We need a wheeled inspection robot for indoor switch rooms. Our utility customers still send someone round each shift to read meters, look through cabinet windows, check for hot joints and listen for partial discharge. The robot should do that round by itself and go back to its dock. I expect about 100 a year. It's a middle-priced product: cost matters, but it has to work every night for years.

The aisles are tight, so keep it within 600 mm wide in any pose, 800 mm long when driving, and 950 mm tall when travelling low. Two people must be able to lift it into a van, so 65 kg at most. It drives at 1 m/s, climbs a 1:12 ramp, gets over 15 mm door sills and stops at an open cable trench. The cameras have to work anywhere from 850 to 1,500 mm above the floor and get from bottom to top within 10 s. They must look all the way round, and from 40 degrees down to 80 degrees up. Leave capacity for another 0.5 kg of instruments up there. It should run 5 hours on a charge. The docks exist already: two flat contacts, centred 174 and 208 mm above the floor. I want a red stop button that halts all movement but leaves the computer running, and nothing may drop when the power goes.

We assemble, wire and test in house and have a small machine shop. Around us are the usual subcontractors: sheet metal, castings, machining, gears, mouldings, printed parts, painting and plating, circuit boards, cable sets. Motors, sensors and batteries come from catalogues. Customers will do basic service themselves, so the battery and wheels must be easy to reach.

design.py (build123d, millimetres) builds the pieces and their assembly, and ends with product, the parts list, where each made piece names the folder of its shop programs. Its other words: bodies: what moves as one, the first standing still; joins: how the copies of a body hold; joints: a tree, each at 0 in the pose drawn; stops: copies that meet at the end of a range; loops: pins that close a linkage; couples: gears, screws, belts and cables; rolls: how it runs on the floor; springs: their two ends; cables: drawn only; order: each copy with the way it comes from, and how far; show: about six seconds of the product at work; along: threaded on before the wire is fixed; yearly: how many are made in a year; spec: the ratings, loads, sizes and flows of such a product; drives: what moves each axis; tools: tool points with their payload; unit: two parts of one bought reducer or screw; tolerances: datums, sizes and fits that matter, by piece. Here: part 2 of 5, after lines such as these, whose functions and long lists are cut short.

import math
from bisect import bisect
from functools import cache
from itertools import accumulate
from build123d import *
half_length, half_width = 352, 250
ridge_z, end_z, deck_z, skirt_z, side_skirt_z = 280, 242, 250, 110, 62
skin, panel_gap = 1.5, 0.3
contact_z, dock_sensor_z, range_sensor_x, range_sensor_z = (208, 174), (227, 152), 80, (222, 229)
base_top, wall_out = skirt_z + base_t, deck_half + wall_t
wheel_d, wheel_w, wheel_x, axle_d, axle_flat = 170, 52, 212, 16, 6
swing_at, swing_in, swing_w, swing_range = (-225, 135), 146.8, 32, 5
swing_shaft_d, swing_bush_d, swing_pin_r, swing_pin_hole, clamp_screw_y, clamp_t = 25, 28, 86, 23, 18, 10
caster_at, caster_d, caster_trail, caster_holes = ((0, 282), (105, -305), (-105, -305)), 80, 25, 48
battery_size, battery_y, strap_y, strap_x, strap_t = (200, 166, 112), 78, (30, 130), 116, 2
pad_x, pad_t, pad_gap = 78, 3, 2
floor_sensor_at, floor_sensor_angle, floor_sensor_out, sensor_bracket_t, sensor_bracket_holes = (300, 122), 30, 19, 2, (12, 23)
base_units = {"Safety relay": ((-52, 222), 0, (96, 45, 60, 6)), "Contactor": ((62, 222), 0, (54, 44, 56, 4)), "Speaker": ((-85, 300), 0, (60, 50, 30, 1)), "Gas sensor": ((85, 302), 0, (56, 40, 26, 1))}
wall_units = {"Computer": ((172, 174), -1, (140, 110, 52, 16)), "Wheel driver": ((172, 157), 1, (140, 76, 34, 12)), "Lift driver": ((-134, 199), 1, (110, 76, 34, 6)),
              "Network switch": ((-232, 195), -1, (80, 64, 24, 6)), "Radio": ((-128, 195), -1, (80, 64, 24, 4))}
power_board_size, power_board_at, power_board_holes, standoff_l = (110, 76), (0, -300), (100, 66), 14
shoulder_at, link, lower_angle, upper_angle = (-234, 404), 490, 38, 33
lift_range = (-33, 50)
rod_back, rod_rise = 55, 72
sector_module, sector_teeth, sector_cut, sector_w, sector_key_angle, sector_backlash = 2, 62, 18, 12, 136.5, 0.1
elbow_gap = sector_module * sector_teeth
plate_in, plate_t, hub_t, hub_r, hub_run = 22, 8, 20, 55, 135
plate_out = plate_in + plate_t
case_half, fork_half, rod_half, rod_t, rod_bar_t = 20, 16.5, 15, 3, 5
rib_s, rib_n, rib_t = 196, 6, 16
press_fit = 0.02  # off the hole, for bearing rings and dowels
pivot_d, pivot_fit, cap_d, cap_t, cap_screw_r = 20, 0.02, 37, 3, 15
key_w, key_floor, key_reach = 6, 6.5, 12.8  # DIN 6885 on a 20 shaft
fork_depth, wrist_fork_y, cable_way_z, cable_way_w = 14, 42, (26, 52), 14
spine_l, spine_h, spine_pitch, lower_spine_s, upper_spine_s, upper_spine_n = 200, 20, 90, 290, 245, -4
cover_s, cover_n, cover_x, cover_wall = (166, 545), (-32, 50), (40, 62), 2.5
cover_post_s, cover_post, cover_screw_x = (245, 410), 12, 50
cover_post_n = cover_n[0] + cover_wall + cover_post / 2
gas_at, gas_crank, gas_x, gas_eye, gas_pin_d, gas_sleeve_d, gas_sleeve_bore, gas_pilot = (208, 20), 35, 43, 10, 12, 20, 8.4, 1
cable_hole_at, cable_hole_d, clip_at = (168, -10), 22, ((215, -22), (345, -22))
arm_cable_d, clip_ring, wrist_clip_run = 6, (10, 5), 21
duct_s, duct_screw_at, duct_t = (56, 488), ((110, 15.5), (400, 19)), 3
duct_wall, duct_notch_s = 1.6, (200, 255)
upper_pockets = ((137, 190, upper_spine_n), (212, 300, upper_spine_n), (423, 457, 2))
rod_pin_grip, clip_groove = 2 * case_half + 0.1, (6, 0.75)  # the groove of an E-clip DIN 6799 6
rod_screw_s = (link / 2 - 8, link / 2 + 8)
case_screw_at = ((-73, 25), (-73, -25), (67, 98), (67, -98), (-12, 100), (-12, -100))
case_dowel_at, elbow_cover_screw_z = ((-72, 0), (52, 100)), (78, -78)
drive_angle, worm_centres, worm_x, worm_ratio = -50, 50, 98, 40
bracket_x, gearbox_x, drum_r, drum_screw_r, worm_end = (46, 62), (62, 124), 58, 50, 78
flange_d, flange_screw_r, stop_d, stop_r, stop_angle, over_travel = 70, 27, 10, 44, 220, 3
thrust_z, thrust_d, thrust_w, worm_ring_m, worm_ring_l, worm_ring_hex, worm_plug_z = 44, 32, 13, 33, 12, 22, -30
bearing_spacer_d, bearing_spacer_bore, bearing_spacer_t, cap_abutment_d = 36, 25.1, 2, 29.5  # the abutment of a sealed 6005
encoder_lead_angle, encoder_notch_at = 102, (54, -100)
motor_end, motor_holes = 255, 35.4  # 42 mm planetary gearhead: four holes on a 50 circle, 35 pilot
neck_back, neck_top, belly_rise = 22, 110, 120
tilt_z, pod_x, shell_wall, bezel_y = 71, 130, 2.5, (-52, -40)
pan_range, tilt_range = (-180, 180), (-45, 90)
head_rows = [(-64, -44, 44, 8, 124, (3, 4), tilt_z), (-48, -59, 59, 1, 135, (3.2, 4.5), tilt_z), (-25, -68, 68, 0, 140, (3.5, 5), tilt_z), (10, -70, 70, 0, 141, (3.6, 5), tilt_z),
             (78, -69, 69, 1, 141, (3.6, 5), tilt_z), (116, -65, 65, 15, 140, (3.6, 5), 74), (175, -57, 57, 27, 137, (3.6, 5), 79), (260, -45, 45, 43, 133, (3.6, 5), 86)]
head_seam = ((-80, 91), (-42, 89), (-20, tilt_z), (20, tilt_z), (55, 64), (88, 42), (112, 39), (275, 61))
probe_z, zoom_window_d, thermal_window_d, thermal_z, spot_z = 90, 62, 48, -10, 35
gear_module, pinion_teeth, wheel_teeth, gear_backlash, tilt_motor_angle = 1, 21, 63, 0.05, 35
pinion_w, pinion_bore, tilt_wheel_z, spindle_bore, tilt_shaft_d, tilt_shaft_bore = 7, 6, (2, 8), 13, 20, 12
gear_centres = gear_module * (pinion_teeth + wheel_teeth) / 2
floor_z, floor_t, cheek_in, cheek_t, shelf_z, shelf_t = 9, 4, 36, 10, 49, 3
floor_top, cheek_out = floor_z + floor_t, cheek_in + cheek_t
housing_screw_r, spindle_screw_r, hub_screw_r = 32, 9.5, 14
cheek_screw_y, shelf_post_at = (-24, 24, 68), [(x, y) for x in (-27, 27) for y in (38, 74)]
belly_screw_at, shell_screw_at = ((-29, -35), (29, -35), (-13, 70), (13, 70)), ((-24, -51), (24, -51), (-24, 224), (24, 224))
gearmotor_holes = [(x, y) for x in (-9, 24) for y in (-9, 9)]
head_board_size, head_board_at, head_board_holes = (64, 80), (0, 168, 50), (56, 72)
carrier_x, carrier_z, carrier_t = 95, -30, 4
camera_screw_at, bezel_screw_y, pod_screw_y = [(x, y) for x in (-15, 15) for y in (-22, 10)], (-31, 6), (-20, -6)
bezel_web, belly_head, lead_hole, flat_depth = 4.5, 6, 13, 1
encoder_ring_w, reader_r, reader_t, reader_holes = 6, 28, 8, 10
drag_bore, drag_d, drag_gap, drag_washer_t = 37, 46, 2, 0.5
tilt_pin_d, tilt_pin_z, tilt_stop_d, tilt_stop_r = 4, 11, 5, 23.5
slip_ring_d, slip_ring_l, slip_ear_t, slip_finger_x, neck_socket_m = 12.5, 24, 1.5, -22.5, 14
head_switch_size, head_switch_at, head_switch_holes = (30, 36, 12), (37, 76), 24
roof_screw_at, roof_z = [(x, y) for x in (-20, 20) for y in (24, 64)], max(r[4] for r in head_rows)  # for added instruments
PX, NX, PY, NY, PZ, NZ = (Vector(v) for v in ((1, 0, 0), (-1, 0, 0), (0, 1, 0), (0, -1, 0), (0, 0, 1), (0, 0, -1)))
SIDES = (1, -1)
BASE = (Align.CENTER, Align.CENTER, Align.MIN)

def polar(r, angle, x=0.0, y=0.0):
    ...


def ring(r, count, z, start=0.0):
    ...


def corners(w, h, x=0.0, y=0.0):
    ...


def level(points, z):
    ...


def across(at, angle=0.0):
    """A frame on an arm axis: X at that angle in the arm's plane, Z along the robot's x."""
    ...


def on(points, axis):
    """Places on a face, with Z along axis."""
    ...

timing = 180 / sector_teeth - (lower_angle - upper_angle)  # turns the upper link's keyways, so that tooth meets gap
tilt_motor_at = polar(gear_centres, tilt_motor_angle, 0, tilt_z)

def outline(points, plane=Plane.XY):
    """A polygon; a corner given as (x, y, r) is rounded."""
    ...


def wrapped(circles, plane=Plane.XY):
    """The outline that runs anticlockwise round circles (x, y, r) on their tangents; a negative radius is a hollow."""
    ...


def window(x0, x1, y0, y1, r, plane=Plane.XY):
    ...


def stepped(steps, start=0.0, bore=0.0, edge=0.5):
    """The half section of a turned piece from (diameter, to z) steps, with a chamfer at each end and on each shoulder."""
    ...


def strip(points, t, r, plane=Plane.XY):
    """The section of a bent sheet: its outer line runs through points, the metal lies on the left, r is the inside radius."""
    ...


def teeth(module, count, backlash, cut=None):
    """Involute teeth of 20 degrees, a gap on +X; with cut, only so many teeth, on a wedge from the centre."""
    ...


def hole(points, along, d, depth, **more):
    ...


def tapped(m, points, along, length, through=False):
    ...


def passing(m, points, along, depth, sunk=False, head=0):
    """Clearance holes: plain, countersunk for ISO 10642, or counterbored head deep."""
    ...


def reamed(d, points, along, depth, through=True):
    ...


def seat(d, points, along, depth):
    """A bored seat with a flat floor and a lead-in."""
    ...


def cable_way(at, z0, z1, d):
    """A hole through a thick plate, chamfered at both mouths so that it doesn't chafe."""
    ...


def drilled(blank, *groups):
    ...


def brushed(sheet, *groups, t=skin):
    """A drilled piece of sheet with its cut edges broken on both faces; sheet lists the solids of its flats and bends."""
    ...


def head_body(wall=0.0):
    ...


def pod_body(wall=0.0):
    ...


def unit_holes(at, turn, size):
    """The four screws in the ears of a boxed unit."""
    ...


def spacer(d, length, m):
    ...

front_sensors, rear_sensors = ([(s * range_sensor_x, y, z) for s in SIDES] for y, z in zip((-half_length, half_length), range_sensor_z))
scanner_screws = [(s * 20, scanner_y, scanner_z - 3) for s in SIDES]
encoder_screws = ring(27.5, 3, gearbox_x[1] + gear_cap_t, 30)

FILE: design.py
encoder_lead_way = Vector(polar(1, encoder_lead_angle))
encoder_socket = encoder_lead_way * 19 + PZ * 5.5
shaft_end = gearbox_x[1] + 1.4
wheel_keyseat = (8, 11, worm_x - 12.5, worm_x + 12.5)  # width, floor from the axis, from, to


def keyseat(width, floor, z0, z1):
    """A round-ended keyseat on -X of a shaft, after DIN 6885."""
    plane = Plane((-floor, 0, 0), x_dir=PZ, z_dir=NX)
    return Solid.extrude(wrapped([(z0 + width / 2, 0, width / 2), (z1 - width / 2, 0, width / 2)], plane), NX * width)


@cache
def make_output_shaft():
    flange = plate_in + hub_t - 6
    with BuildPart() as part:
        revolve(stepped([(flange_d - 0.1, flange + 9), (42, bracket_x[1] - 11), (35, gearbox_x[0] + 2.5), (29.98, gearbox_x[1] - 12.5), (24.99, shaft_end)], flange), Axis.Z)
        add(keyseat(*wheel_keyseat), mode=Mode.SUBTRACT)
    return drilled(part.part, tapped(6, ring(flange_screw_r, 6, flange), PZ, 9, True), tapped(3, ring(8.5, 3, shaft_end), NZ, 8))


def sleeve(d, bore, length):
    with BuildPart() as part:
        revolve(stepped([(d, length)], bore=bore, edge=0.3), Axis.Z)
    return part.part


@cache
def make_wheel_spacer():
    return sleeve(42, 30.2, worm_x - 14 - gearbox_x[0] - 3)


@cache
def make_bearing_spacer():
    """Lies between the worm wheel's hub and the cap bearing; its step bears on the inner ring and clears the seal."""
    with BuildPart() as part:
        revolve(stepped([(bearing_spacer_d, bearing_spacer_t - 0.5), (cap_abutment_d, bearing_spacer_t)], bore=bearing_spacer_bore, edge=0), Axis.Z)
    return part.part


@cache
def make_worm_ring():
    """Screws into the case and clamps the thrust bearing's outer ring."""
    with BuildPart() as part:
        revolve(stepped([(thrust_d - 1, 4), (worm_ring_m, worm_ring_l)]), Axis.Z)
        with BuildSketch():
            RegularPolygon(worm_ring_hex / 2, 6, major_radius=False, rotation=30)
        extrude(amount=worm_ring_l, mode=Mode.SUBTRACT)
    return part.part


@cache
def make_magnet_plate():
    with BuildPart() as part:
        revolve(stepped([(31, 4)], edge=0.3), Axis.Z)
    return drilled(part.part, hole([(0, 0, 4)], NZ, 6.1, 2), passing(3, ring(8.5, 3, 4), NZ, 4, sunk=True))


sleeve_screws = [(0, s * 14, motor_end + 2) for s in SIDES]


@cache
def make_motor_sleeve():
    """Along the worm's axis, Z; it is open underneath, and lifts off the motor and its lead."""
    with BuildPart() as part:
        extrude(window(-23.5, 23.5, -26, 26, 4, Plane.XY.offset(worm_end + 0.3)), motor_end + 1.7 - worm_end)
        extrude(window(-30, 21.5, -24, 24, 1.5, Plane.XY.offset(worm_end)), motor_end - worm_end, mode=Mode.SUBTRACT)
        extrude(wrapped([(0, 0, 9), (-30, 0, 9)], Plane.XY.offset(motor_end)), 2, mode=Mode.SUBTRACT)
    return drilled(part.part, passing(3, sleeve_screws, NZ, 2))


# ---------------------------------------------------------------- links (X along the link, Y across it, Z along the robot's x)

def keyway(x, angle, z0, length):
    """The keyway of a 20 bore at x, DIN 6885 6 x 6."""
    return Solid.make_box(key_reach, key_w, length, Plane((*polar(key_w / 2, angle - 90, x), z0), x_dir=polar(1, angle), z_dir=PZ))


def cap_screws(x, angle):
    return [polar(cap_screw_r, angle + k, x) for k in (0, 180)]


lower_spine_screws = [(lower_spine_s + k * spine_pitch, 0) for k in (-1, 0, 1)]
upper_spine_screws = [(upper_spine_s + k * spine_pitch, upper_spine_n) for k in (-1, 0, 1)]
cover_posts = [(s, cover_post_n) for s in cover_post_s]
lower_plate_tip = [(420, 3, 33), (link, 0, 24), (420, 3, 33)]


def gas_seat(at, side, face, wall):
    """A gas spring's sleeve stands in a recess, which takes the spring's force off the screw."""
    return hole([(*at, side * face)], NZ * side, gas_sleeve_d, gas_pilot), tapped(8, [(*at, side * (face - gas_pilot))], NZ * side, wall - gas_pilot, True)


def lower_plate_holes(side):
    inner, outer, inward = side * plate_in, side * plate_out, NZ * side
    return (seat(pivot_d, [(link, 0, outer)], inward, plate_t), tapped(3, level(cap_screws(link, 90), outer), inward, plate_t, True), *gas_seat(gas_at, side, plate_out, plate_t),
            passing(5, level(lower_spine_screws, outer), inward, plate_t, sunk=True), passing(4, level(cover_posts, inner), -inward, plate_t, sunk=True))


@cache
def make_main_plate():
    face, stops = plate_in + hub_t, [stop_angle - lower_angle - a for a in (lift_range[1] + over_travel, lift_range[0] - over_travel)]
    with BuildPart() as part:
        extrude(wrapped([(0, 0, hub_r), (70, -70, -40), *lower_plate_tip, (210, 236, -200)], Plane.XY.offset(plate_in)), hub_t)
        extrude(wrapped([(76, 11, 16), (116, 9, 10)], Plane.XY.offset(plate_in)), hub_t, mode=Mode.SUBTRACT)
        with Locations((hub_run, 0, plate_in + rib_t)):
            Box(link, 140, hub_t, align=(Align.MIN, Align.CENTER, Align.MIN), mode=Mode.SUBTRACT)
        beside_rib = [(hub_run, -70), (2 * link, -70), (2 * link, 70), (rib_s, 70), (rib_s, rib_n, 8), (hub_run, rib_n, 9)]
        extrude(outline(beside_rib, Plane.XY.offset(plate_out)), hub_t, mode=Mode.SUBTRACT)  # a rib bridges the cable hole as far as the spine
        with BuildSketch(Plane.XY.offset(face)):  # the stop pin's groove
            SlotArc(CenterArc((0, 0), stop_r, stops[0], stops[1] - stops[0], mode=Mode.PRIVATE), stop_d + 1)
        extrude(amount=-6, mode=Mode.SUBTRACT)
        add(keyway(link, 180, plate_in, plate_t), mode=Mode.SUBTRACT)
    return drilled(part.part, seat(flange_d, [(0, 0, face)], NZ, 6), passing(6, ring(flange_screw_r, 6, plate_in), PZ, hub_t - 6, head=6.5), *lower_plate_holes(1),
                   cable_way(cable_hole_at, plate_in, plate_out, cable_hole_d), tapped(4, level(clip_at, plate_out), NZ, plate_t, True))


@cache
def make_short_plate():
    with BuildPart() as part:
        extrude(wrapped([(195, 3, 33), *lower_plate_tip], Plane.XY.offset(-plate_out)), plate_t)
        add(keyway(link, 180, -plate_out, plate_t), mode=Mode.SUBTRACT)
    return drilled(part.part, *lower_plate_holes(-1))


@cache
def make_spine():
    with BuildPart() as part:
        Box(spine_l, spine_h, 2 * plate_in)
        for s in SIDES:
            extrude(window(s * spine_pitch / 2 - 36, s * spine_pitch / 2 + 36, -16, 16, 7, Plane.XZ), spine_h / 2, both=True, mode=Mode.SUBTRACT)
    return drilled(part.part, *[tapped(5, [(k * spine_pitch, 0, s * plate_in) for k in (-1, 0, 1)], NZ * s, 13) for s in SIDES],
                   tapped(4, [(-spine_pitch, spine_h / 2, 0)], NY, 8))  # for the upper link's cable clip


def upper_plate(side):
    outer, inward = side * plate_out, NZ * side
    with BuildPart() as part:
        extrude(wrapped([(0, 0, 21), (link, 0, 26)], Plane.XY.offset(side * plate_in)), side * plate_t)
        for s0, s1, n in upper_pockets:
            extrude(wrapped([(s0 + 7, n, 7), (s1 - 7, n, 7)], Plane.XY.offset(outer)), -2 * side, mode=Mode.SUBTRACT)
        add(keyway(link, 180 + timing, min(side * plate_in, outer), plate_t), mode=Mode.SUBTRACT)
    return drilled(part.part, seat(pivot_d, [(0, 0, outer), (link, 0, outer)], inward, plate_t), tapped(3, level(cap_screws(0, 0) + cap_screws(link, 90), outer), inward, plate_t, True),
                   passing(5, level(upper_spine_screws[:2], outer - 2 * side), inward, plate_t - 2, sunk=True), passing(5, level(upper_spine_screws[2:], outer), inward, plate_t, sunk=True),
                   tapped(3, level(duct_screw_at, outer), inward, plate_t, True) if side > 0 else [])


@cache
def make_left_upper_plate():
    return upper_plate(1)


@cache
def make_right_upper_plate():
    return upper_plate(-1)


@cache
def make_cover_post():
    with BuildPart() as part:
        Box(cover_post, cover_post, 26, align=BASE)
    return drilled(part.part, tapped(4, [(0, 0, 0)], PZ, 10), tapped(3, [(0, -cover_post / 2, cover_screw_x - plate_out)], PY, cover_post, True))


def link_cover(side):
    r, middle = (cover_n[1] - cover_n[0]) / 2, sum(cover_n) / 2
    plan = lambda less: wrapped([(cover_s[0] + r, middle, r - less), (cover_s[1] - r, middle, r - less)], Plane.XY.offset(side * cover_x[0]))
    with BuildPart() as part:
        extrude(plan(0), side * (cover_x[1] - cover_x[0]))
        fillet(part.faces().sort_by(Axis.Z)[-1 if side > 0 else 0].edges(), 7)
        offset(amount=-cover_wall, openings=part.faces().sort_by(Axis.Z)[0 if side > 0 else -1])
    return drilled(part.part, passing(3, [(s, cover_n[0], side * cover_screw_x) for s in cover_post_s], PY, cover_wall))


@cache
def make_left_link_cover():
    return link_cover(1)


@cache
def make_right_link_cover():
    return link_cover(-1)


@cache
def make_cable_duct():
    """Sits on the upper link's left plate; it lies aslant as on the arm, and so fits the printer."""
    (s0, s1), slant = duct_s, Plane.XY.rotated((0, 0, -upper_angle))
    edge = lambda s: (s, 21.2 + 5 * s / link)
    roof = lambda less: [(s1, 36 - less), (s1 - 22, 43 - less, 25), (s0 + 35, 33 - less, 40), (s0, 30 - less)]
    with BuildPart() as part:
        extrude(outline([(s0, 19), (s0 + 20, 9, 15), (s1 - 40, 14, 40), (s1, 24), *roof(0)], slant.offset(plate_in)), plate_t + duct_t)
        fillet([e for e in part.faces().sort_by(Axis.Z)[-1].edges() if e.center().dot(slant.y_dir) > 31], 1.5)
        extrude(outline([(s0 - 1, 0), (s1 + 1, 0), edge(s1 + 1), edge(s0 - 1)], slant.offset(plate_in)), plate_t, mode=Mode.SUBTRACT)
        extrude(outline([edge(s0), edge(s1), *roof(2)], slant.offset(plate_in + duct_wall)), plate_t + duct_t - 2 * duct_wall, mode=Mode.SUBTRACT)
        extrude(window(*duct_notch_s, 15, 33, 3, slant.offset(plate_in)), duct_wall, mode=Mode.SUBTRACT)  # the cable leaves for the wrist's loop
    return drilled(part.part, passing(3, map(slant.from_local_coords, level(duct_screw_at, plate_out + duct_t)), NZ, duct_t))


def gas_sleeve(start):
    with BuildPart() as part:
        revolve(stepped([(gas_sleeve_d - 0.1, gas_x - gas_eye / 2 - 0.2), (gas_pin_d - 0.04, gas_x + gas_eye / 2 + 0.2)], start - gas_pilot, bore=gas_sleeve_bore, edge=0.3), Axis.Z)
    return part.part


@cache
def make_short_gas_sleeve():
    return gas_sleeve(plate_out)


@cache
def make_long_gas_sleeve():
    return gas_sleeve(case_half)


@cache
def make_lower_rod():
    """A channel, open toward the link; its web is cut back at the eyes."""
    with BuildPart() as part:
        extrude(strip([(11, rod_half), (-11, rod_half), (-11, -rod_half), (11, -rod_half)], rod_t, rod_t, Plane.YZ.offset(16)), link - 32)
        for s in SIDES:
            for x, way in ((0, 1), (link, -1)):
                with BuildSketch(Plane.XY.offset(s * rod_half)):
                    with Locations((x, 0)):
                        Circle(10)
                    Polygon(*[(x + way * a, b) for a, b in ((0, -4), (16, -4), (16, 11), (0, 10))][::way], align=None)
                extrude(amount=-s * rod_t)
    return brushed(part.solids(), hole([(0, 0, rod_half), (link, 0, rod_half)], NZ, 10, 2 * rod_half, ream=True), t=rod_t)


@cache
def make_upper_rod():
    with BuildPart() as part:
        extrude(wrapped([(0, 0, 9), (link, 0, 9)]), rod_bar_t)
    return drilled(part.part, hole([(0, 0, rod_bar_t), (link, 0, rod_bar_t)], NZ, 10, rod_bar_t, ream=True), passing(3, [(s, 0, rod_bar_t) for s in rod_screw_s], NZ, rod_bar_t))


@cache
def make_rod_block():
    half = rod_half - rod_bar_t
    with BuildPart() as part:
        Box(30, 16, 2 * half)
    return drilled(part.part, *[tapped(3, [(s - link / 2, 0, side * half) for s in rod_screw_s], NZ * side, 6.5) for side in SIDES])


@cache
def make_rod_pin():
    """From under its head."""
    grip, (d, w) = rod_pin_grip, clip_groove
    with BuildPart() as part:
        revolve(stepped([(12, 0), (7.96, grip + 2.5)], -2), Axis.Z)
        revolve(outline([(d / 2, grip), (d, grip), (d, grip + w), (d / 2, grip + w)], Plane.XZ), Axis.Z, mode=Mode.SUBTRACT)
    return part.part


# ---------------------------------------------------------------- elbow and wrist (X along the robot's y, Y up, Z along its x)

pivot_z = (elbow_gap / 2, -elbow_gap / 2)
bearing_in = sector_w / 2 + 4.5
case_back = [(68, -150, 14), (82, -100, 60), (68, -42, 60), (45, 0, 40), (68, 42, 60), (82, 100, 60), (68, 152, 12)]
cover_screw_axis = [Vector(58, -14 * s).normalized() for s in SIDES]
elbow_cover_screws = [Vector(82 - 14 * (100 - abs(z)) / 58, z, 8) for z in elbow_cover_screw_z]


def case(side):
    inward, r = NZ * side, elbow_gap / 2 + 4.5
    with BuildPart() as part:
        extrude(outline([(-82, -74, 20), (-10, -128, 30), (25, -150, 20), *case_back, (14, 159, 10), (-9, 142, 6), (0, 122, 8), (-82, 74, 20)]), side * case_half)
        with BuildSketch() as room:
            for z in pivot_z:
                with Locations((0, z)):
                    Circle(r)
            Polygon((0, -88), (70, -71), (70, 71), (0, 88), (-70, 71), (-70, -71), align=None, mode=Mode.INTERSECT)
            fillet(room.vertices(), 6.5)
        extrude(amount=side * bearing_in, mode=Mode.SUBTRACT)
        for s in SIDES:  # pockets beside the bearing rib, and the forks of the rods
            for up in SIDES:
                extrude(outline([(s * 23, up * 68, 7), (s * 61, up * 68, 7), (s * 56, up * 34, 20), (s * 23, up * 2, 7)]), side * 17, mode=Mode.SUBTRACT)
            extrude(outline([(-100, s * 116), (100, s * 116), (100, s * 170), (-100, s * 170)]), side * fork_half, mode=Mode.SUBTRACT)
            extrude(window(0, 42, s * 100 - 9, s * 100 + 9, 6.5), side * 17, mode=Mode.SUBTRACT)
    face, pivots = side * case_half, [(0, z) for z in pivot_z]
    halves = tapped(4, level(case_screw_at, 0), PZ, 12) if side > 0 else passing(4, level(case_screw_at, face), PZ, case_half, head=10)
    cover = [tapped(3, [p], -axis, 7) for p, axis in zip(elbow_cover_screws, cover_screw_axis)] if side > 0 else []
    return drilled(part.part, seat(32, level(pivots, side * bearing_in), -inward, 7.15), hole(level(pivots, side * (bearing_in + 7.15)), -inward, 28, case_half - bearing_in - 7.15),  # bearings 6804
                   hole([(rod_back, s * (elbow_gap / 2 + rod_rise), side * fork_half) for s in SIDES], -inward, 8, case_half - fork_half, ream=True),
                   *gas_seat((0, pivot_z[1] + gas_crank), side, case_half, case_half - bearing_in),
                   reamed(4 - press_fit * (side > 0), level(case_dowel_at, 0), -inward, 8 if side > 0 else case_half, side < 0), halves, *cover)


@cache
def make_left_elbow_case():
    return case(1)


@cache
def make_right_elbow_case():
    return case(-1)


@cache
def make_elbow_cover():
    """Lies on the back of the case, and wraps round its left side."""
    back = lambda more: [(y + more, z, r + more * (-1 if z == 0 else 1)) for y, z, r in case_back[1:-1]]
    ends = lambda more: ([(72.2 + more, -135)], [(71.8 + more, 138)])
    with BuildPart() as part:
        extrude(outline([(66, -135), *ends(2.4)[0], *back(2.4), *ends(2.4)[1], (66, 138), (40, 92, 30), (34, 45, 40), (14, 0, 30), (34, -45, 40), (40, -100, 30)], Plane.XY.offset(-12)), 12 + case_half + 1.8)
        extrude(outline([(0, -140), (71, -140), *back(0.2), (71.4, 140), (0, 140)], Plane.XY.offset(-12)), 12 + case_half + 0.2, mode=Mode.SUBTRACT)
    return drilled(part.part, *[passing(3, [p + axis * 3], -axis, 3) for p, axis in zip(elbow_cover_screws, cover_screw_axis)])


@cache
def sector_blank(tip=elbow_gap / 2 + sector_module):
    half = sector_cut * 180 / sector_teeth
    with BuildSketch() as sketch:
        Circle(tip)
        Polygon((0, 0), polar(2 * tip, -half), (2 * tip, 0), polar(2 * tip, half), align=None, mode=Mode.INTERSECT)
        add(wrapped([(0, 0, 20), (*polar(54, -half), 0), (*polar(54, half), 0)]))
    return sketch.sketch


@cache
def make_sector():
    with BuildPart() as part:
        extrude(sector_blank(57), sector_w / 2, both=True)
        extrude(teeth(sector_module, sector_teeth, sector_backlash, sector_cut), sector_w / 2, both=True)
        add(keyway(0, sector_key_angle, -sector_w / 2, sector_w), mode=Mode.SUBTRACT)
    return drilled(part.part, seat(pivot_d, [(0, 0, sector_w / 2)], NZ, sector_w), hole(level([polar(39, a) for a in (-25, 25)], sector_w / 2), NZ, 22, sector_w))


pivot_half = plate_out - 0.5
pivot_keyseats = [(key_w, key_floor, *span) for span in ((-plate_out - 4, 3 - plate_in), (-sector_w / 2 - 3, sector_w / 2 + 3), (plate_in - 3, plate_out + 4))]


@cache
def make_pivot_shaft():
    with BuildPart() as part:
        revolve(stepped([(pivot_d - pivot_fit, pivot_half)], -pivot_half), Axis.Z)
        add([keyseat(*size) for size in pivot_keyseats], mode=Mode.SUBTRACT)
    return drilled(part.part, *[tapped(6, [(0, 0, s * pivot_half)], NZ * s, 12) for s in SIDES])


@cache
def make_pivot_spacer():
    return sleeve(24, pivot_d + 0.1, 4.5)


@cache
def make_wrist_spacer():
    return sleeve(24, pivot_d + 0.1, 2 * bearing_in)


@cache
def make_pivot_cap():
    with BuildPart() as part:
        revolve(stepped([(cap_d, cap_t)], bore=6.6), Axis.Z)
    return drilled(part.part, passing(3, level(cap_screws(0, 0), cap_t), NZ, cap_t))


neck_screws = [(neck_back, neck_top - z, -case_half) for z in (8, 21)]
wrist_back = [(0, 0, 22), (53, 50, -9)]
wrist_back_way = Vector(polar(1, math.degrees(math.atan2(wrist_back[1][1], wrist_back[1][0]) - math.acos((wrist_back[0][2] - wrist_back[1][2]) / math.hypot(*wrist_back[1][:2])))))
wrist_clip_screw = wrist_back_way * wrist_back[0][2] + PZ.cross(wrist_back_way) * wrist_clip_run - PZ * clip_ring[0]


@cache
def make_wrist_bracket():
    with BuildPart() as part:
        extrude(wrapped([*wrist_back, (rod_back, rod_rise, 13), (54, 95, -8), (47, neck_top - 1, 1), (-4, neck_top - 1, 1), (-15, 92, -12), (-15, 62, -12), (-12, 29, 10)]), case_half, both=True)
        with Locations((wrist_fork_y + 20, rod_rise)):
            Box(40, 100, 2 * fork_half, mode=Mode.SUBTRACT)
        extrude(wrapped([(z, 0, cable_way_w / 2) for z in cable_way_z], Plane.YZ.offset(neck_back)), 30, mode=Mode.SUBTRACT)  # the cable's way in
    flanges = [hole([(0, 0, s * case_half)], NZ * s, 36, 4) for s in SIDES]
    return drilled(part.part, *flanges, seat(32, [(0, 0, case_half - 4)], NZ, 2 * case_half - 8), hole([(rod_back, rod_rise, case_half)], NZ, 8, 2 * case_half, ream=True),  # bearings F6804
                   seat(25, [(neck_back, neck_top, 0)], NY, 29), hole([(neck_back, neck_top - 29, 0)], NY, 20, 44, blind=True), tapped(5, neck_screws, PZ, 8.5, True),
                   tapped(4, [wrist_clip_screw], -wrist_back_way, 8))


# ---------------------------------------------------------------- head (from the pan axis at the belly)

spindle_foot, spindle_top, pan_wheel_z = neck_top - belly_rise - 28, 30.4, (29, 33, 39, 48)
pan_ring_z, tilt_ring_z = pan_wheel_z[3] - encoder_ring_w, (reader_t - encoder_ring_w) / 2
slip_ring_screws = ring(spindle_screw_r, 2, pan_wheel_z[3], 45)
spindle_flat = (12, 12.5 - flat_depth, neck_top - belly_rise - 34, neck_top - belly_rise - 1)


@cache
def make_spindle():
    with BuildPart() as part:
        revolve(stepped([(24.97, neck_top - belly_rise), (50, -drag_gap), (drag_bore - 0.5, -0.5), (28.8, 3), (24.99, spindle_top)], spindle_foot, bore=spindle_bore), Axis.Z)
        add(keyseat(*spindle_flat), mode=Mode.SUBTRACT)  # a flat for the neck's set screws
    return drilled(part.part, tapped(3, ring(spindle_screw_r, 4, spindle_top), NZ, 9), tapped(neck_socket_m, [(0, 0, spindle_foot)], PZ, 12))


pan_housing_top, pan_land_bore, pan_land_z = 31.5, 33.5, (10.2, 22)  # the land between the outer rings takes the drag spring's thrust


@cache
def make_pan_housing():
    r = 18.5 - press_fit / 2
    with BuildPart() as part:
        revolve(stepped([(50, 3), (75, floor_z), (47.96, pan_housing_top)], bore=pan_land_bore), Axis.Z)
        for mouth, land, lead_in in zip((0, pan_housing_top), pan_land_z, (0.5, -0.5)):
            revolve(outline([(0, mouth), (19, mouth), (r, mouth + lead_in), (r, land), (0, land)], Plane.XZ), Axis.Z, mode=Mode.SUBTRACT)  # bearings 6805
    return drilled(part.part, tapped(4, ring(housing_screw_r, 4, floor_z, 45), NZ, floor_z - 3, True))


@cache
def make_pan_spacer():
    return sleeve(29, 25.1, 12)


def gear(count, z0, z1, steps, start, bore):
    """A turned blank with steps beside the teeth, which run from z0 to z1."""
    with BuildPart() as part:
        revolve(stepped(steps, start, edge=0), Axis.Z)
        extrude(Plane.XY.offset(z0) * teeth(gear_module, count, backlash=gear_backlash), z1 - z0)
        Cylinder(bore / 2, 200, mode=Mode.SUBTRACT)
    return part.part


@cache
def make_pan_wheel():
    low, z0, z1, top = pan_wheel_z
    with BuildPart() as part:
        add(gear(wheel_teeth, z0, z1, [(28.8, z0), (32, pan_ring_z), (30, top)], low, spindle_bore))
        with Locations((0, 0, low)):
            Cylinder(12.5 + 0.01, 2, align=BASE, mode=Mode.SUBTRACT)
    return drilled(part.part, passing(3, ring(spindle_screw_r, 4, top), NZ, top - low - 2), tapped(3, [(y, -x, z) for x, y, z in slip_ring_screws], NZ, 6))


wheel_screw_way = Vector(polar(1, -90 - tilt_motor_angle))  # down, onto the shaft's flat


@cache
def make_tilt_wheel():
    return drilled(gear(wheel_teeth, *tilt_wheel_z, [(23.8, 0.5), (drag_bore - 0.5, tilt_wheel_z[0]), (32, 17)], 0, tilt_shaft_d), tapped(4, [wheel_screw_way * 16 + PZ * 12.5], -wheel_screw_way, 6.5, True))


@cache
def make_pinion():
    return drilled(gear(pinion_teeth, 0, pinion_w, [(14, 14)], 0, pinion_bore), tapped(3, [(7, 0, 10.5)], NX, 4.5, True))


@cache
def make_tilt_collar():
    with BuildPart() as part:
        revolve(stepped([(23.8, tilt_ring_z), (30, tilt_ring_z + encoder_ring_w), (32, 17)], bore=tilt_shaft_d, edge=0.3), Axis.Z)
    return drilled(part.part, tapped(4, [(16, 0, 12.5)], NX, 6.5, True), hole([(0, -16, tilt_pin_z)], PY, tilt_pin_d - press_fit, 6.5, ream=True))


cheek_screws = [(s * (cheek_in + cheek_t / 2), y) for s in SIDES for y in cheek_screw_y]
cheek_dowels = [(s * (cheek_in + cheek_t / 2), 0) for s in SIDES]
tilt_reader_screws = [(s * reader_holes / 2, tilt_z + reader_r) for s in SIDES]
pan_reader_screws = [(-reader_r, s * reader_holes / 2) for s in SIDES]
head_switch_screws = [(head_switch_at[0], head_switch_at[1] + s * head_switch_holes / 2) for s in SIDES]
tilt_stop_lead = over_travel + math.degrees(math.asin((tilt_pin_d + tilt_stop_d) / 2 / tilt_stop_r))
tilt_stops = [polar(tilt_stop_r, s * tilt_stop_lead - end, 0, tilt_z) for s, end in zip(SIDES, tilt_range)]


@cache
def make_head_floor():
    with BuildPart() as part:
        extrude(outline([(-36, -42, 4), (36, -42, 4), (cheek_out, -31, 2), (cheek_out, 82, 4), (-cheek_out, 82, 4), (-cheek_out, -31, 2)]), floor_t)
    return drilled(part.part, seat(48, [(0, 0, 0)], PZ, floor_t), passing(4, ring(housing_screw_r, 4, 0, 45), PZ, floor_t), passing(4, level(cheek_screws, 0), PZ, floor_t, sunk=True),
                   passing(3, level(shelf_post_at, 0), PZ, floor_t, sunk=True), tapped(4, level(belly_screw_at, 0), PZ, floor_t, True), reamed(4, level(cheek_dowels, 0), PZ, floor_t))


def cheek(side):
    """Lies in X (the head's y) and Y (its z). The left one carries the tilt motor, the right one the tilt encoder's head, the tilt stops and the switch."""
    outer, inward = side * cheek_out, NZ * side
    with BuildPart() as part:
        extrude(outline([(-30, floor_top), (76, floor_top), (76, 60, 10), *([(68, 112, 8), (8, 112, 12)] if side > 0 else [(66, 92, 8), (16, 108, 8), (-12, 108, 8)]), (-30, 84, 12)], Plane.XY.offset(side * cheek_in)), side * cheek_t)
        extrude(window(22, 62, 33, 55, 8, Plane.XY.offset(side * cheek_in)), side * cheek_t, mode=Mode.SUBTRACT)
    holes = [seat(32, [(0, tilt_z, outer)], inward, 7), hole([(0, tilt_z, outer - 7 * side)], inward, 28, cheek_t - 7),  # bearing 6804
             tapped(4, [(y, floor_top, side * (cheek_in + cheek_t / 2)) for y in cheek_screw_y], PY, 10), reamed(4 - press_fit, [(0, floor_top, side * (cheek_in + cheek_t / 2))], PY, 10, through=False)]
    if side > 0:
        holes += [hole(level([tilt_motor_at], outer), inward, 8, cheek_t), passing(3, [(tilt_motor_at[0] + x, tilt_motor_at[1] + y, outer) for x, y in gearmotor_holes], inward, cheek_t, sunk=True)]
    else:
        holes += [passing(3, level(tilt_reader_screws, outer), inward, cheek_t), tapped(3, level(head_switch_screws, outer), inward, cheek_t, True), reamed(tilt_stop_d - press_fit, level(tilt_stops, outer), inward, cheek_t)]
    return drilled(part.part, *holes)


@cache
def make_left_cheek():
    return cheek(1)


@cache
def make_right_cheek():
    return cheek(-1)


pan_motor_screws = [(y, gear_centres + x) for x, y in gearmotor_holes]


@cache
def make_motor_shelf():
    """Its arm carries the pan encoder's head, and takes the slip ring's rotor round. The pan gears' mesh is set within the play of its screw holes."""
    with BuildPart() as part:
        extrude(outline([(-35, -11, 3), (-17, -11, 3), (-17, 26, 4), (33, 26, 4), (33, 80, 4), (-35, 80, 4)]), shelf_t)
    return drilled(part.part, hole([(0, gear_centres, 0)], PZ, 8, shelf_t), passing(3, level(pan_motor_screws, 0), PZ, shelf_t, sunk=True),
                   passing(3, level(shelf_post_at + pan_reader_screws + [(slip_finger_x, 0)], 0), PZ, shelf_t))


@cache
def make_shelf_post():
    return spacer(8, shelf_z - floor_top, 3)


lead_window = (10, 3, -16, 16)
tilt_flats = [(10, tilt_shaft_d / 2 - flat_depth, *span) for span in ((-84, -52), (52, 84))]


@cache
def make_tilt_shaft():
    with BuildPart() as part:
        revolve(stepped([(tilt_shaft_d - pivot_fit, carrier_x - 1)], 1 - carrier_x, bore=tilt_shaft_bore), Axis.Z)
        add(keyseat(*lead_window), mode=Mode.SUBTRACT)  # lets the camera leads in
        add([keyseat(*size).rotate(Axis.Z, 180) for size in tilt_flats], mode=Mode.SUBTRACT)  # for the set screws; they clock both pods alike
    return part.part


hub_x = (cheek_out + 17, 71.5, 83, carrier_x)


@cache
def make_tilt_hub():
    with BuildPart() as part:
        revolve(stepped([(28, hub_x[1]), (56, hub_x[2]), (36, hub_x[3])], hub_x[0], bore=tilt_shaft_d), Axis.Z)
    return drilled(part.part, tapped(3, ring(hub_screw_r, 4, hub_x[3], 45), NZ, 8), tapped(5, [(28, 0, (hub_x[1] + hub_x[2]) / 2)], NX, 18.5, True))


def carrier(side):
    """From the pod's middle on the tilt axis: a leg on the hub and a shelf for the camera."""
    leg, low = side * (carrier_x - pod_x), carrier_z - carrier_t
    with BuildPart() as part:
        extrude(strip([(leg, 18), (leg, low), (side * 22, low)][::side], carrier_t, carrier_t, Plane.XZ.offset(-18)), 56)
    inward = PX * side
    return drilled(part.part, passing(3, [(leg, y, z) for y, z, _ in ring(hub_screw_r, 4, 0, 45)], inward, carrier_t), hole([(leg, 0, 0)], inward, lead_hole, carrier_t),
                   passing(3, level(camera_screw_at, low), PZ, carrier_t), tapped(3, [(0, y, low) for y in bezel_screw_y], PZ, carrier_t, True))


@cache
def make_left_carrier():
    return carrier(1)


@cache
def make_right_carrier():
    return carrier(-1)


def seam_height(y):
    (y0, z0), (y1, z1) = next(pair for pair in zip(head_seam, head_seam[1:]) if y <= pair[1][0])
    return z0 + (z1 - z0) * (y - y0) / (y1 - y0)


def head_shell(side):
    """The skin above or below the seam, with the four columns that join the halves."""
    seam = [head_seam[0], *[(y, z, 30) for y, z in head_seam[1:-1]], head_seam[-1]]
    with BuildPart() as columns:
        for x, y in shell_screw_at:
            with Locations((x, y, seam_height(y))):
                Cylinder(5.5, 200)
        add(head_body(shell_wall / 2), mode=Mode.INTERSECT)
    with BuildPart() as part:
        add(head_body())
        add(head_body(shell_wall), mode=Mode.SUBTRACT)
        add(columns.part)
        with Locations((0, 0, tilt_z)):
            Cylinder(15, 200, rotation=(0, 90, 0), mode=Mode.SUBTRACT)  # the tilt hubs' openings
        extrude(outline([*seam, (head_seam[-1][0], tilt_z - side * 100), (head_seam[0][0], tilt_z - side * 100)], Plane.YZ), 100, both=True, mode=Mode.SUBTRACT)
    return part.part


shell_screws = [(x, y, seam_height(y) - 6) for x, y in shell_screw_at]


@cache
def make_upper_head_shell():
    with BuildPart() as bosses:
        with Locations(*level(roof_screw_at, roof_z)):
            Cylinder(4.5, 26)
        add(head_body(shell_wall / 2), mode=Mode.INTERSECT)
    with BuildPart() as part:
        add([head_shell(1), bosses.part])
    return drilled(part.part, hole(shell_screws, PZ, 2.3, 19), hole([(0, head_rows[-1][0], probe_z)], NY, 22.3, 6),
                   hole(level(roof_screw_at, roof_z + 1), NZ, 2.3, 12))  # blind, so that the roof stays closed


@cache
def make_lower_head_shell():
    shell = head_shell(-1)
    with BuildPart() as bosses:
        with Locations(*level(belly_screw_at, floor_z - 10)):
            Cylinder(6, 20)
        with Locations(*level(corners(*head_board_holes, *head_board_at[:2]), head_board_at[2] - 25)):
            Cylinder(3.6, 50)
        add(head_body(shell_wall / 2), mode=Mode.INTERSECT)
    with BuildPart() as part:
        add([shell, bosses.part])
    return drilled(part.part, hole([(0, 0, -1)], PZ, 52, 4.5), hole([(0, 0, 2.5)], PZ, 77, 6.5), hole(shell_screws, PZ, 3.4, 9), hole(shell_screws, NZ, 7, 90),
                   passing(4, level(belly_screw_at, -1), PZ, floor_z + 1, head=belly_head), hole(level(corners(*head_board_holes, *head_board_at[:2]), head_board_at[2]), NZ, 2.3, 10))


pod_foot_z, pod_slot = -51, 38


def pod_slot_shape(side, less=0.0):
    """The slot on the pod's inner side, by which the shell slides over the hub."""
    r = pod_slot / 2 - less
    return Solid.extrude(wrapped([(0, 0, r), (bezel_y[1] - 30, 0, r)], Plane.YZ.offset(-side * 30)), NX * side * 30)


def pod_shell(side):
    with BuildPart() as pad:
        with Locations((0, sum(pod_screw_y) / 2, pod_foot_z - 10)):
            Box(14, 28, 20)
        add(pod_body(shell_wall / 2), mode=Mode.INTERSECT)
    with BuildPart() as part:
        add(pod_body())
        add(pod_body(shell_wall), mode=Mode.SUBTRACT)
        split(bisect_by=Plane((0, bezel_y[1] + 0.2, 0), z_dir=PY))
        add(pod_slot_shape(side), mode=Mode.SUBTRACT)
        add(pad.part)
    return drilled(part.part, hole([(0, y, pod_foot_z - 12) for y in pod_screw_y], PZ, 3.4, 12, counterbore=(6.5, 9)))


@cache
def make_left_pod_shell():
    return pod_shell(1)


@cache
def make_right_pod_shell():
    return pod_shell(-1)


def bezel(side, *openings):
    """The pod's black front, with a tongue that fills the shell's slot and a foot under the carrier."""
    low = carrier_z - carrier_t
    with BuildPart() as keep:
        add(pod_slot_shape(side, 0.3))
        with Locations(Plane.YZ):
            Cylinder(pod_slot / 2, 140, mode=Mode.SUBTRACT)
        with Locations((0, 14, 0)):
            Box(140, 40, 60, mode=Mode.SUBTRACT)
        with Locations((0, bezel_y[1] - 20, 0)):
            Box(140, 40, 160)
    with BuildPart() as part:
        add(pod_body())
        add(pod_body(shell_wall), mode=Mode.SUBTRACT)
        add(keep.part, mode=Mode.INTERSECT)
        extrude(window(-7, 7, bezel_y[0] + 2, 12, 1, Plane.XY.offset(pod_foot_z)), low - pod_foot_z)
        with Locations(Plane((0, bezel_y[0] + 2, openings[0][0]), z_dir=PY)):
            Cylinder(openings[0][1] / 2 + 2.5, 3, align=BASE)
    windows = [hole([(0, bezel_y[0], z)], PY, d - 4, 5, counterbore=(d + 0.3, 2.2)) for z, d in openings[:1]] + [hole([(0, bezel_y[0], z)], PY, d + 0.3, 3) for z, d in openings[1:]]
    return drilled(part.part, *windows, passing(3, [(0, y, pod_foot_z) for y in bezel_screw_y], PZ, low - pod_foot_z, head=low - pod_foot_z - bezel_web), hole([(0, y, pod_foot_z) for y in pod_screw_y], PZ, 2.3, 9))


@cache
def make_zoom_bezel():
    return bezel(1, (0, zoom_window_d))


@cache
def make_thermal_bezel():
    return bezel(-1, (thermal_z, thermal_window_d), (spot_z, 18))


def board(size, holes):
    with BuildPart() as part:
        with BuildSketch():
            Rectangle(*size)
            with GridLocations(*holes, 2, 2):
                Circle(1.6, mode=Mode.SUBTRACT)
        extrude(amount=1.6)
    return part.part


@cache
def make_power_board():
    return board(power_board_size, power_board_holes)


@cache
def make_head_board():
    return board(head_board_size, head_board_holes)

# ---------------------------------------------------------------- bought parts, to their outside sizes

@cache
def make_screw(kind, m, length):
    """ISO 4762 "cap", ISO 7380 "button", ISO 10642 "sunk", ISO 4026 "set" or a pan head "tapping" screw."""
    r = m / 2
    if kind == "cap":
        across_head, top = {3: 5.5, 4: 7, 5: 8.5, 6: 10, 8: 13}[m], m
        crown = [(r, 0), (across_head / 2, 0), (across_head / 2, 0.9 * m), (across_head / 2 - 0.09 * m, m)]
    elif kind == "button":
        across_head, top = {3: 5.7, 4: 7.6, 5: 9.5, 6: 10.5, 8: 14}[m], 0.55 * m
        crown = [(r, 0), (across_head / 2, 0), (across_head / 2, 0.08 * m), (0.45 * across_head, 0.22 * m), (0.22 * across_head, top)]
    elif kind == "tapping":
        top, crown = 2.4, [(r, 0), (2.75, 0), (2.75, 1.4), (1.8, 2.4)]
    else:
        top, crown = 0, [(r, -0.62 * m), (1.12 * m, 0)] if kind == "sunk" else [(r, 0)]
    tip = [(0.3, -length), (r, 2.3 - length)] if kind == "tapping" else [(0.76 * r, -length), (r, 0.12 * m - length)]
    with BuildPart() as part:
        revolve(outline([(0, -length), *tip, *crown, (0, top)], Plane.XZ), Axis.Z)
        with BuildSketch(Plane.XY.offset(top)):
            RegularPolygon({"cap": 0.46, "set": 0.28}.get(kind, 0.35) * m, 6)
        extrude(amount=-0.4 * m, mode=Mode.SUBTRACT)
    return part.part


@cache
def make_round(steps, start=0.0, bore=0.0, edge=0.0):
    """Washers, dowels, bushes, rings, magnets and panes."""
    with BuildPart() as part:
        revolve(stepped(steps, start, bore, edge), Axis.Z)
    return part.part


def make_grommet(hole_d, wall, bore):
    return make_round(((hole_d + 3, 0), (hole_d, wall), (hole_d + 3, wall + 1)), -1, bore)


@cache
def make_pad():
    with BuildPart() as part:
        Box(30, 25, pad_t, align=(Align.CENTER, Align.CENTER, Align.MAX))
    return part.part


@cache
def make_nut(m, flats, height):
    with BuildPart() as part:
        with BuildSketch():
            RegularPolygon(flats / 2, 6, major_radius=False)
            Circle(m / 2, mode=Mode.SUBTRACT)
        extrude(amount=height)
    return part.part


@cache
def make_wave_spring():
    """Four waves, drawn 0.2 into the washer that they press on."""
    t, height = 0.4, drag_gap - drag_washer_t + 0.2
    wave = lambda d: Edge.make_spline([(*polar(d / 2, a), (height - t) * (1 - math.cos(math.radians(4 * a))) / 2) for a in range(0, 360, 15)], periodic=True)
    with BuildPart() as part:
        extrude(Face.make_surface_from_curves(wave(drag_bore), wave(drag_d)), t, dir=PZ)
    return part.part


@cache
def make_circlip():
    """DIN 471 15 x 1."""
    with BuildPart() as part:
        add(make_round(((20.5, 1),), bore=14.3))
        with Locations((9, 0)):
            Box(8, 2, 3, mode=Mode.SUBTRACT)
    return part.part


def make_inner_ring(bore, outside, width):
    return make_round(((bore + 0.32 * (outside - bore), width),), bore=bore)


def make_outer_ring(bore, outside, width, flange=0):
    return make_round(((outside, width - 1.5), (flange, width)) if flange else ((outside, width),), bore=bore + 0.32 * (outside - bore) + 0.4)


@cache
def make_e_clip():
    with BuildPart() as part:
        with BuildSketch():
            Circle(6)
            Circle(3, mode=Mode.SUBTRACT)
            Polygon((0, -2.5), (7, -2.7), (7, 2.7), (0, 2.5), align=None, mode=Mode.SUBTRACT)
        extrude(amount=0.7)
    return part.part


@cache
def make_key(width, height, length, form):
    """DIN 6885 form A (round ends) or B (square), on -X of its shaft from the keyseat's floor."""
    with BuildPart() as part:
        with BuildSketch(Plane((0, 0, 0), x_dir=PZ, z_dir=NX)):
            (SlotOverall if form == "A" else Rectangle)(length, width)
        extrude(amount=height)
    return part.part


@cache
def make_hub_stator():
    """The axle, with its flat toward -Y, and the windings; Z is the robot's x."""
    with BuildPart() as part:
        revolve(stepped([(axle_d, swing_in + swing_w), (24, wheel_x - 15), (120, wheel_x + 15), (15, wheel_x + 22)], swing_in + 0.5, edge=0), Axis.Z)
        with Locations((0, -axle_flat - 5, swing_in)):
            Box(20, 10, swing_w, align=BASE, mode=Mode.SUBTRACT)
    return part.part


@cache
def make_hub_wheel():
    a, b, r = wheel_x - wheel_w / 2, wheel_x + wheel_w / 2, wheel_d / 2
    with BuildPart() as part:
        revolve(outline([(12.05, a), (64, a), (66, a + 3), (r, a + 3, 10), (r, b - 3, 10), (66, b - 3), (64, b), (0, b), (0, wheel_x + 22.1), (7.55, wheel_x + 22.1), (7.55, wheel_x + 15.3),
                         (60.5, wheel_x + 15.3), (60.5, wheel_x - 15.3), (12.05, wheel_x - 15.3)], Plane.XZ), Axis.Z)
    return part.part


@cache
def make_caster_plate():
    with BuildPart() as part:
        extrude(window(-30, 30, -30, 30, 5, Plane.XY.offset(skirt_z)), -3)
        revolve(stepped([(26, skirt_z - 11), (12, skirt_z - 7), (40, skirt_z - 3)], skirt_z - 14, edge=0), Axis.Z)
    return drilled(part.part, passing(6, level(corners(caster_holes, caster_holes), skirt_z), NZ, 3))


@cache
def make_caster_fork():
    with BuildPart() as part:
        extrude(wrapped([(caster_trail, caster_d / 2, 10), (20, skirt_z - 9.1, 2), (-18, skirt_z - 9.1, 2), (-10, 80, 8)], Plane.YZ), 18.5, both=True)
        with Locations((0, 0, skirt_z - 10.9 - 50)):
            Box(32, 120, 100, mode=Mode.SUBTRACT)
        with Locations((0, 0, skirt_z - 9)):
            Cylinder(6.05, 6, mode=Mode.SUBTRACT)
        with Locations(Plane.YZ * Pos(caster_trail, caster_d / 2)):
            Cylinder(4, 37)
    return part.part


@cache
def make_caster_wheel():
    with BuildPart() as part:
        revolve(outline([(4.05, -15.8), (10, -15.8), (12, -12), (28, -12), (30, -15), (caster_d / 2, -15, 6), (caster_d / 2, 15, 6), (30, 15), (28, 12), (12, 12), (10, 15.8), (4.05, 15.8)], Plane.XZ), Axis.Z)
    return part.part


def sockets(size):
    _, width, height, count = size
    rows = (-width / 4, width / 4) if count > 1 else (0,)
    columns = count // len(rows)
    return [(16 * (k - (columns - 1) / 2), y, height) for y in rows for k in range(columns)]


@cache
def make_boxed_unit(size):
    """A housed unit with two screw ears, and its sockets sunk in its top."""
    length, width, height, _ = size
    with BuildPart() as part:
        extrude(window(-length / 2, length / 2, -width / 2, width / 2, 3), height)
        extrude(window(-length / 2 - 11, length / 2 + 11, -width / 2 + 1, width / 2 - 1, 3), 2)
        with Locations(*sockets(size)):
            Box(12, 10, 8, mode=Mode.SUBTRACT)
    return drilled(part.part, passing(4, level(unit_holes((0, 0), 0, size), 0), PZ, 2))


@cache
def make_battery():
    with BuildPart() as part:
        Box(*battery_size, align=BASE)
        fillet(part.edges().filter_by(Axis.Y).group_by(Axis.Z)[-1], 3)
        with Locations((0, 0, battery_size[2] - 22)):
            Box(48, battery_size[1] + 14, 16)
        extrude(strip([(x, battery_size[2] + z) for x, z in ((70, -1), (50, 14), (-50, 14), (-70, -1))], 2, 10, Plane.XZ), 12.5, both=True)  # the carrying strap
    return part.part


@cache
def make_panel_unit(crown, m, length):
    """A lamp, button or sensor for a round hole: crown is its half section above the panel, over a thread of that length."""
    with BuildPart() as part:
        revolve(outline([(0, -length), (m / 2, -length), (m / 2, 0), *crown], Plane.XZ), Axis.Z)
    return part.part


@cache
def make_port():
    with BuildPart() as part:
        add(make_round(((16, 0),), -22))
        extrude(window(-10, 10, -10, 10, 2), 2.5)
    return part.part


@cache
def make_light_bar():
    with BuildPart() as part:
        extrude(window(-27, 27, -4.5, 4.5, 2), 1.5)
        extrude(window(-24.8, 24.8, -2.8, 2.8, 1), -7)
    return part.part


@cache
def make_scanner():
    with BuildPart() as part:
        extrude(window(-25, 25, -25, 25, 4), 35)
        add(make_round(((46, 42), (41, 63)), 35))
    return drilled(part.part, hole([(x, 0, 0) for x, _, _ in scanner_screws], PZ, 3, 7))


@cache
def make_lift_motor():
    """Planetary gearhead, motor, brake and encoder along Z, from the worm's middle."""
    with BuildPart() as part:
        revolve(stepped([(35, worm_end), (42, 135), (40, 138), (42, 208), (40, 211), (42, 238), (39, motor_end)], worm_end - 4, edge=0), Axis.Z)
        extrude(window(-21, 21, -21, 21, 2, Plane.XY.offset(worm_end)), 5)
    return drilled(part.part, passing(3, level(corners(motor_holes, motor_holes), worm_end), PZ, 5), hole([(0, 0, worm_end - 4)], PZ, 10.1, 20),
                   hole([(x, y, motor_end) for x, y, _ in sleeve_screws], NZ, 3, 7))


@cache
def make_worm():
    """Its tip has a 5 mm hexagon socket; the thread is drawn as its pitch cylinder"""
    groove = thrust_z + thrust_w
    with BuildPart() as part:
        revolve(stepped([(9, -15), (20, 15), (19, thrust_z), (15, groove), (14.3, groove + 1), (15, 72)], -23, edge=0), Axis.Z)
        with BuildSketch(Plane.XY.offset(-23)):
            RegularPolygon(2.5, 6, major_radius=False)
        extrude(amount=7, mode=Mode.SUBTRACT)
        with BuildSketch(Plane.XY.offset(72)):  # the motor's shaft floats in it, and drives by its flat
            Circle(5.1)
            with Locations((9.05, 0)):
                Rectangle(10, 10, mode=Mode.SUBTRACT)
        extrude(amount=-20, mode=Mode.SUBTRACT)
    return part.part


@cache
def make_lift_motor_shaft():
    with BuildPart() as part:
        revolve(stepped([(9.99, worm_end + 16)], 54), Axis.Z)
        with Locations((8.99, 0, 54)):
            Box(10, 10, 19, align=BASE, mode=Mode.SUBTRACT)
    return part.part


@cache
def make_worm_wheel():
    """The throated teeth are drawn as their pitch cylinder"""
    with BuildPart() as part:
        revolve(stepped([(44, worm_x - 11), (2 * worm_centres - 20.4, worm_x + 11), (44, worm_x + 14)], worm_x - 14, bore=30, edge=0), Axis.Z)
        with Locations((-9.15, 0, worm_x - 14)):
            Box(18.3, 8, 28, align=BASE, mode=Mode.SUBTRACT)
    return part.part


@cache
def make_shoulder_encoder():
    with BuildPart() as part:
        revolve(stepped([(63, 1.5), (46, 10)], edge=0.5), Axis.Z)
        Cylinder(17, 1.5, align=BASE, mode=Mode.SUBTRACT)
    return drilled(part.part, passing(3, [(x, y, 0) for x, y, _ in encoder_screws], PZ, 1.5), hole([encoder_socket], encoder_lead_way, 6, 5))


@cache
def make_gas_tube():
    """From its eye along X."""
    with BuildPart() as part:
        Cylinder(11, gas_eye)
        with Locations((12, 0)):
            Box(12, 11, gas_eye)
        add(Plane.YZ * make_round(((22, 210),), 16))
        add(Plane.YZ * make_round(((18.1, 183), (10.1, 210)), 73), mode=Mode.SUBTRACT)
        Cylinder(gas_pin_d / 2, gas_eye, mode=Mode.SUBTRACT)
    return part.part


@cache
def make_gas_rod():
    """From its eye back along -X, to the piston."""
    with BuildPart() as part:
        Cylinder(11, gas_eye)
        with Locations((-12, 0)):
            Box(12, 11, gas_eye)
        add(Plane.YZ * make_round(((18, -145), (10, -16)), -155))
        Cylinder(gas_pin_d / 2, gas_eye, mode=Mode.SUBTRACT)
    return part.part


@cache
def make_cable_clip():
    with BuildPart() as part:
        extrude(window(-5, 5, -5, clip_ring[0], 1), 1.5)
        add(Plane((-5, *clip_ring), z_dir=PX) * make_round(((2 * clip_ring[1], 10),)))
        add(Plane((-5, *clip_ring), z_dir=PX) * make_round(((arm_cable_d + 0.2, 10),)), mode=Mode.SUBTRACT)
    return drilled(part.part, passing(4, [(0, 0, 0)], PZ, 1.5))


@cache
def make_gearmotor():
    """The mounting face is z = 0, the motor lies along X."""
    with BuildPart() as part:
        extrude(window(-15, 31, -16, 16, 3), -25)
        add(Plane((31, 0, -12.5), z_dir=PX) * make_round(((24.4, 33), (22, 44))))
    return drilled(part.part, hole([(0, 0, 0)], NZ, 6.1, 18), hole(level(gearmotor_holes, 0), NZ, 3, 7))


@cache
def make_gearmotor_shaft():
    with BuildPart() as part:
        revolve(stepped([(5.99, 25)], -18, edge=0.3), Axis.Z)
        with Locations((4.5, 0, 3)):
            Box(4, 8, 22, align=BASE, mode=Mode.SUBTRACT)
    return part.part


reader_threads = [(s * reader_holes / 2, 0, 0) for s in SIDES]


@cache
def make_reader():
    """It senses through its -Y side."""
    with BuildPart() as part:
        extrude(window(-9, 9, -7, 7, 1), reader_t)
    return drilled(part.part, hole(reader_threads, PZ, 3, reader_t))


@cache
def make_slip_ring_stator():
    """Hangs in the spindle by two ears; in the head's coordinates."""
    top = pan_wheel_z[3]
    with BuildPart() as part:
        add(make_round(((slip_ring_d, top + slip_ear_t),), top - slip_ring_l))
        extrude(wrapped([(x, y, 3.2) for x, y, _ in slip_ring_screws], Plane.XY.offset(top)), slip_ear_t)
    return drilled(part.part, passing(3, slip_ring_screws, PZ, slip_ear_t), hole([(0, 0, top + slip_ear_t)], NZ, 5.05, 18))


@cache
def make_slip_ring_rotor():
    """A finger on its arm stands loose in the motor shelf."""
    top = shelf_z + shelf_t
    with BuildPart() as part:
        add(make_round(((5, top), (10, top + 6)), pan_wheel_z[3] + slip_ear_t - 17.9))
        extrude(wrapped([(0, 0, 2.5), (slip_finger_x, 0, 2)], Plane.XY.offset(top + 2)), 2)
        with Locations((slip_finger_x, 0, shelf_z + 0.5)):
            Cylinder(1.5, shelf_t + 2, align=BASE)
    return part.part


@cache
def make_neck_socket():
    return drilled(make_round(((16, 0), (neck_socket_m, 10)), -2), hole([(0, 0, -2)], PZ, 9, 8))


@cache
def make_arm_plug():
    return drilled(make_round(((15, 16), (14, 38), (9, 46)), 4, edge=0.3), hole([(0, 0, 4)], PZ, 12, 10))


head_switch_sockets = [(head_switch_size[0] / 2, 9 * k - 13.5, head_switch_size[2] / 2) for k in range(4)]


@cache
def make_head_switch():
    length, width, height = head_switch_size
    with BuildPart() as part:
        extrude(window(-length / 2, length / 2, -width / 2, width / 2, 1), height)
        with Locations(*head_switch_sockets):
            Box(6, 6, 5, mode=Mode.SUBTRACT)
    return drilled(part.part, passing(3, [(0, s * head_switch_holes / 2, 0) for s in SIDES], PZ, height))


def camera(width, height, y0, y1, lens_d, lens_z):
    with BuildPart() as part:
        extrude(window(-width / 2, width / 2, carrier_z, carrier_z + height, 4, Plane.XZ.offset(-y1)), y1 - y0)
        add(Plane((0, y0, lens_z), z_dir=NY) * make_round(((lens_d, y0 + 46),)))
    return drilled(part.part, hole(level(camera_screw_at, carrier_z), PZ, 3, 6))


@cache
def make_zoom_camera():
    return camera(48, 56, -36, 36, 46, 0)


@cache
def make_thermal_camera():
    return camera(42, 42, -27, 22, 36, thermal_z)


# ---------------------------------------------------------------- where everything stands

def within(frame, points, axis):
    return [frame * p for p in on(points, axis)]


def paired(frame, points, z, inward=False):
    """Places on both sides of the arm, z out from its middle."""
    return [p for s in SIDES for p in within(frame, level(points, s * z), PZ * (-s if inward else s))]


def both(points, x, inward=False):
    return paired(flat, points, x, inward)


def outward(side, at):
    return across(at) * Rot(0, 90 - 90 * side, 0)


def on_deck(*points):
    return on(level(points, deck_z), PZ)


def behind(units, wall=skin):
    return [p * Pos(0, 0, -wall) * Rot(180, 0, 0) for p in units]


def base_unit(name):
    at, turn, _ = base_units[name]
    return Pos(*at, base_top) * Rot(0, 0, turn)


def wall_unit(name):
    at, side, _ = wall_units[name]
    return outward(side, at) * Pos(0, 0, wall_out)


flat, tail = across((0, 0)), Location(Plane((0, half_length, 0), x_dir=NX, z_dir=PY))
clamp_z, gas_out = wheel_d / 2 - axle_flat - clamp_t, gas_x + gas_eye / 2 + 0.2
swing, swing_shaft = across(swing_at), across(swing_at, 180)
range_sensors = on(front_sensors, NY) + on(rear_sensors, PY)
sensor_brackets = [Location(Plane((s * wall_out, e * floor_sensor_at[0], floor_sensor_at[1]), x_dir=PX * s, z_dir=(0, *polar(1, e * (90 - floor_sensor_angle) - 90)))) for s in SIDES for e in SIDES]
floor_sensors = [p * Pos(floor_sensor_out, 0, 0) for p in sensor_brackets]
dock_sensors = on([(0, half_length, z) for z in dock_sensor_z], PY)
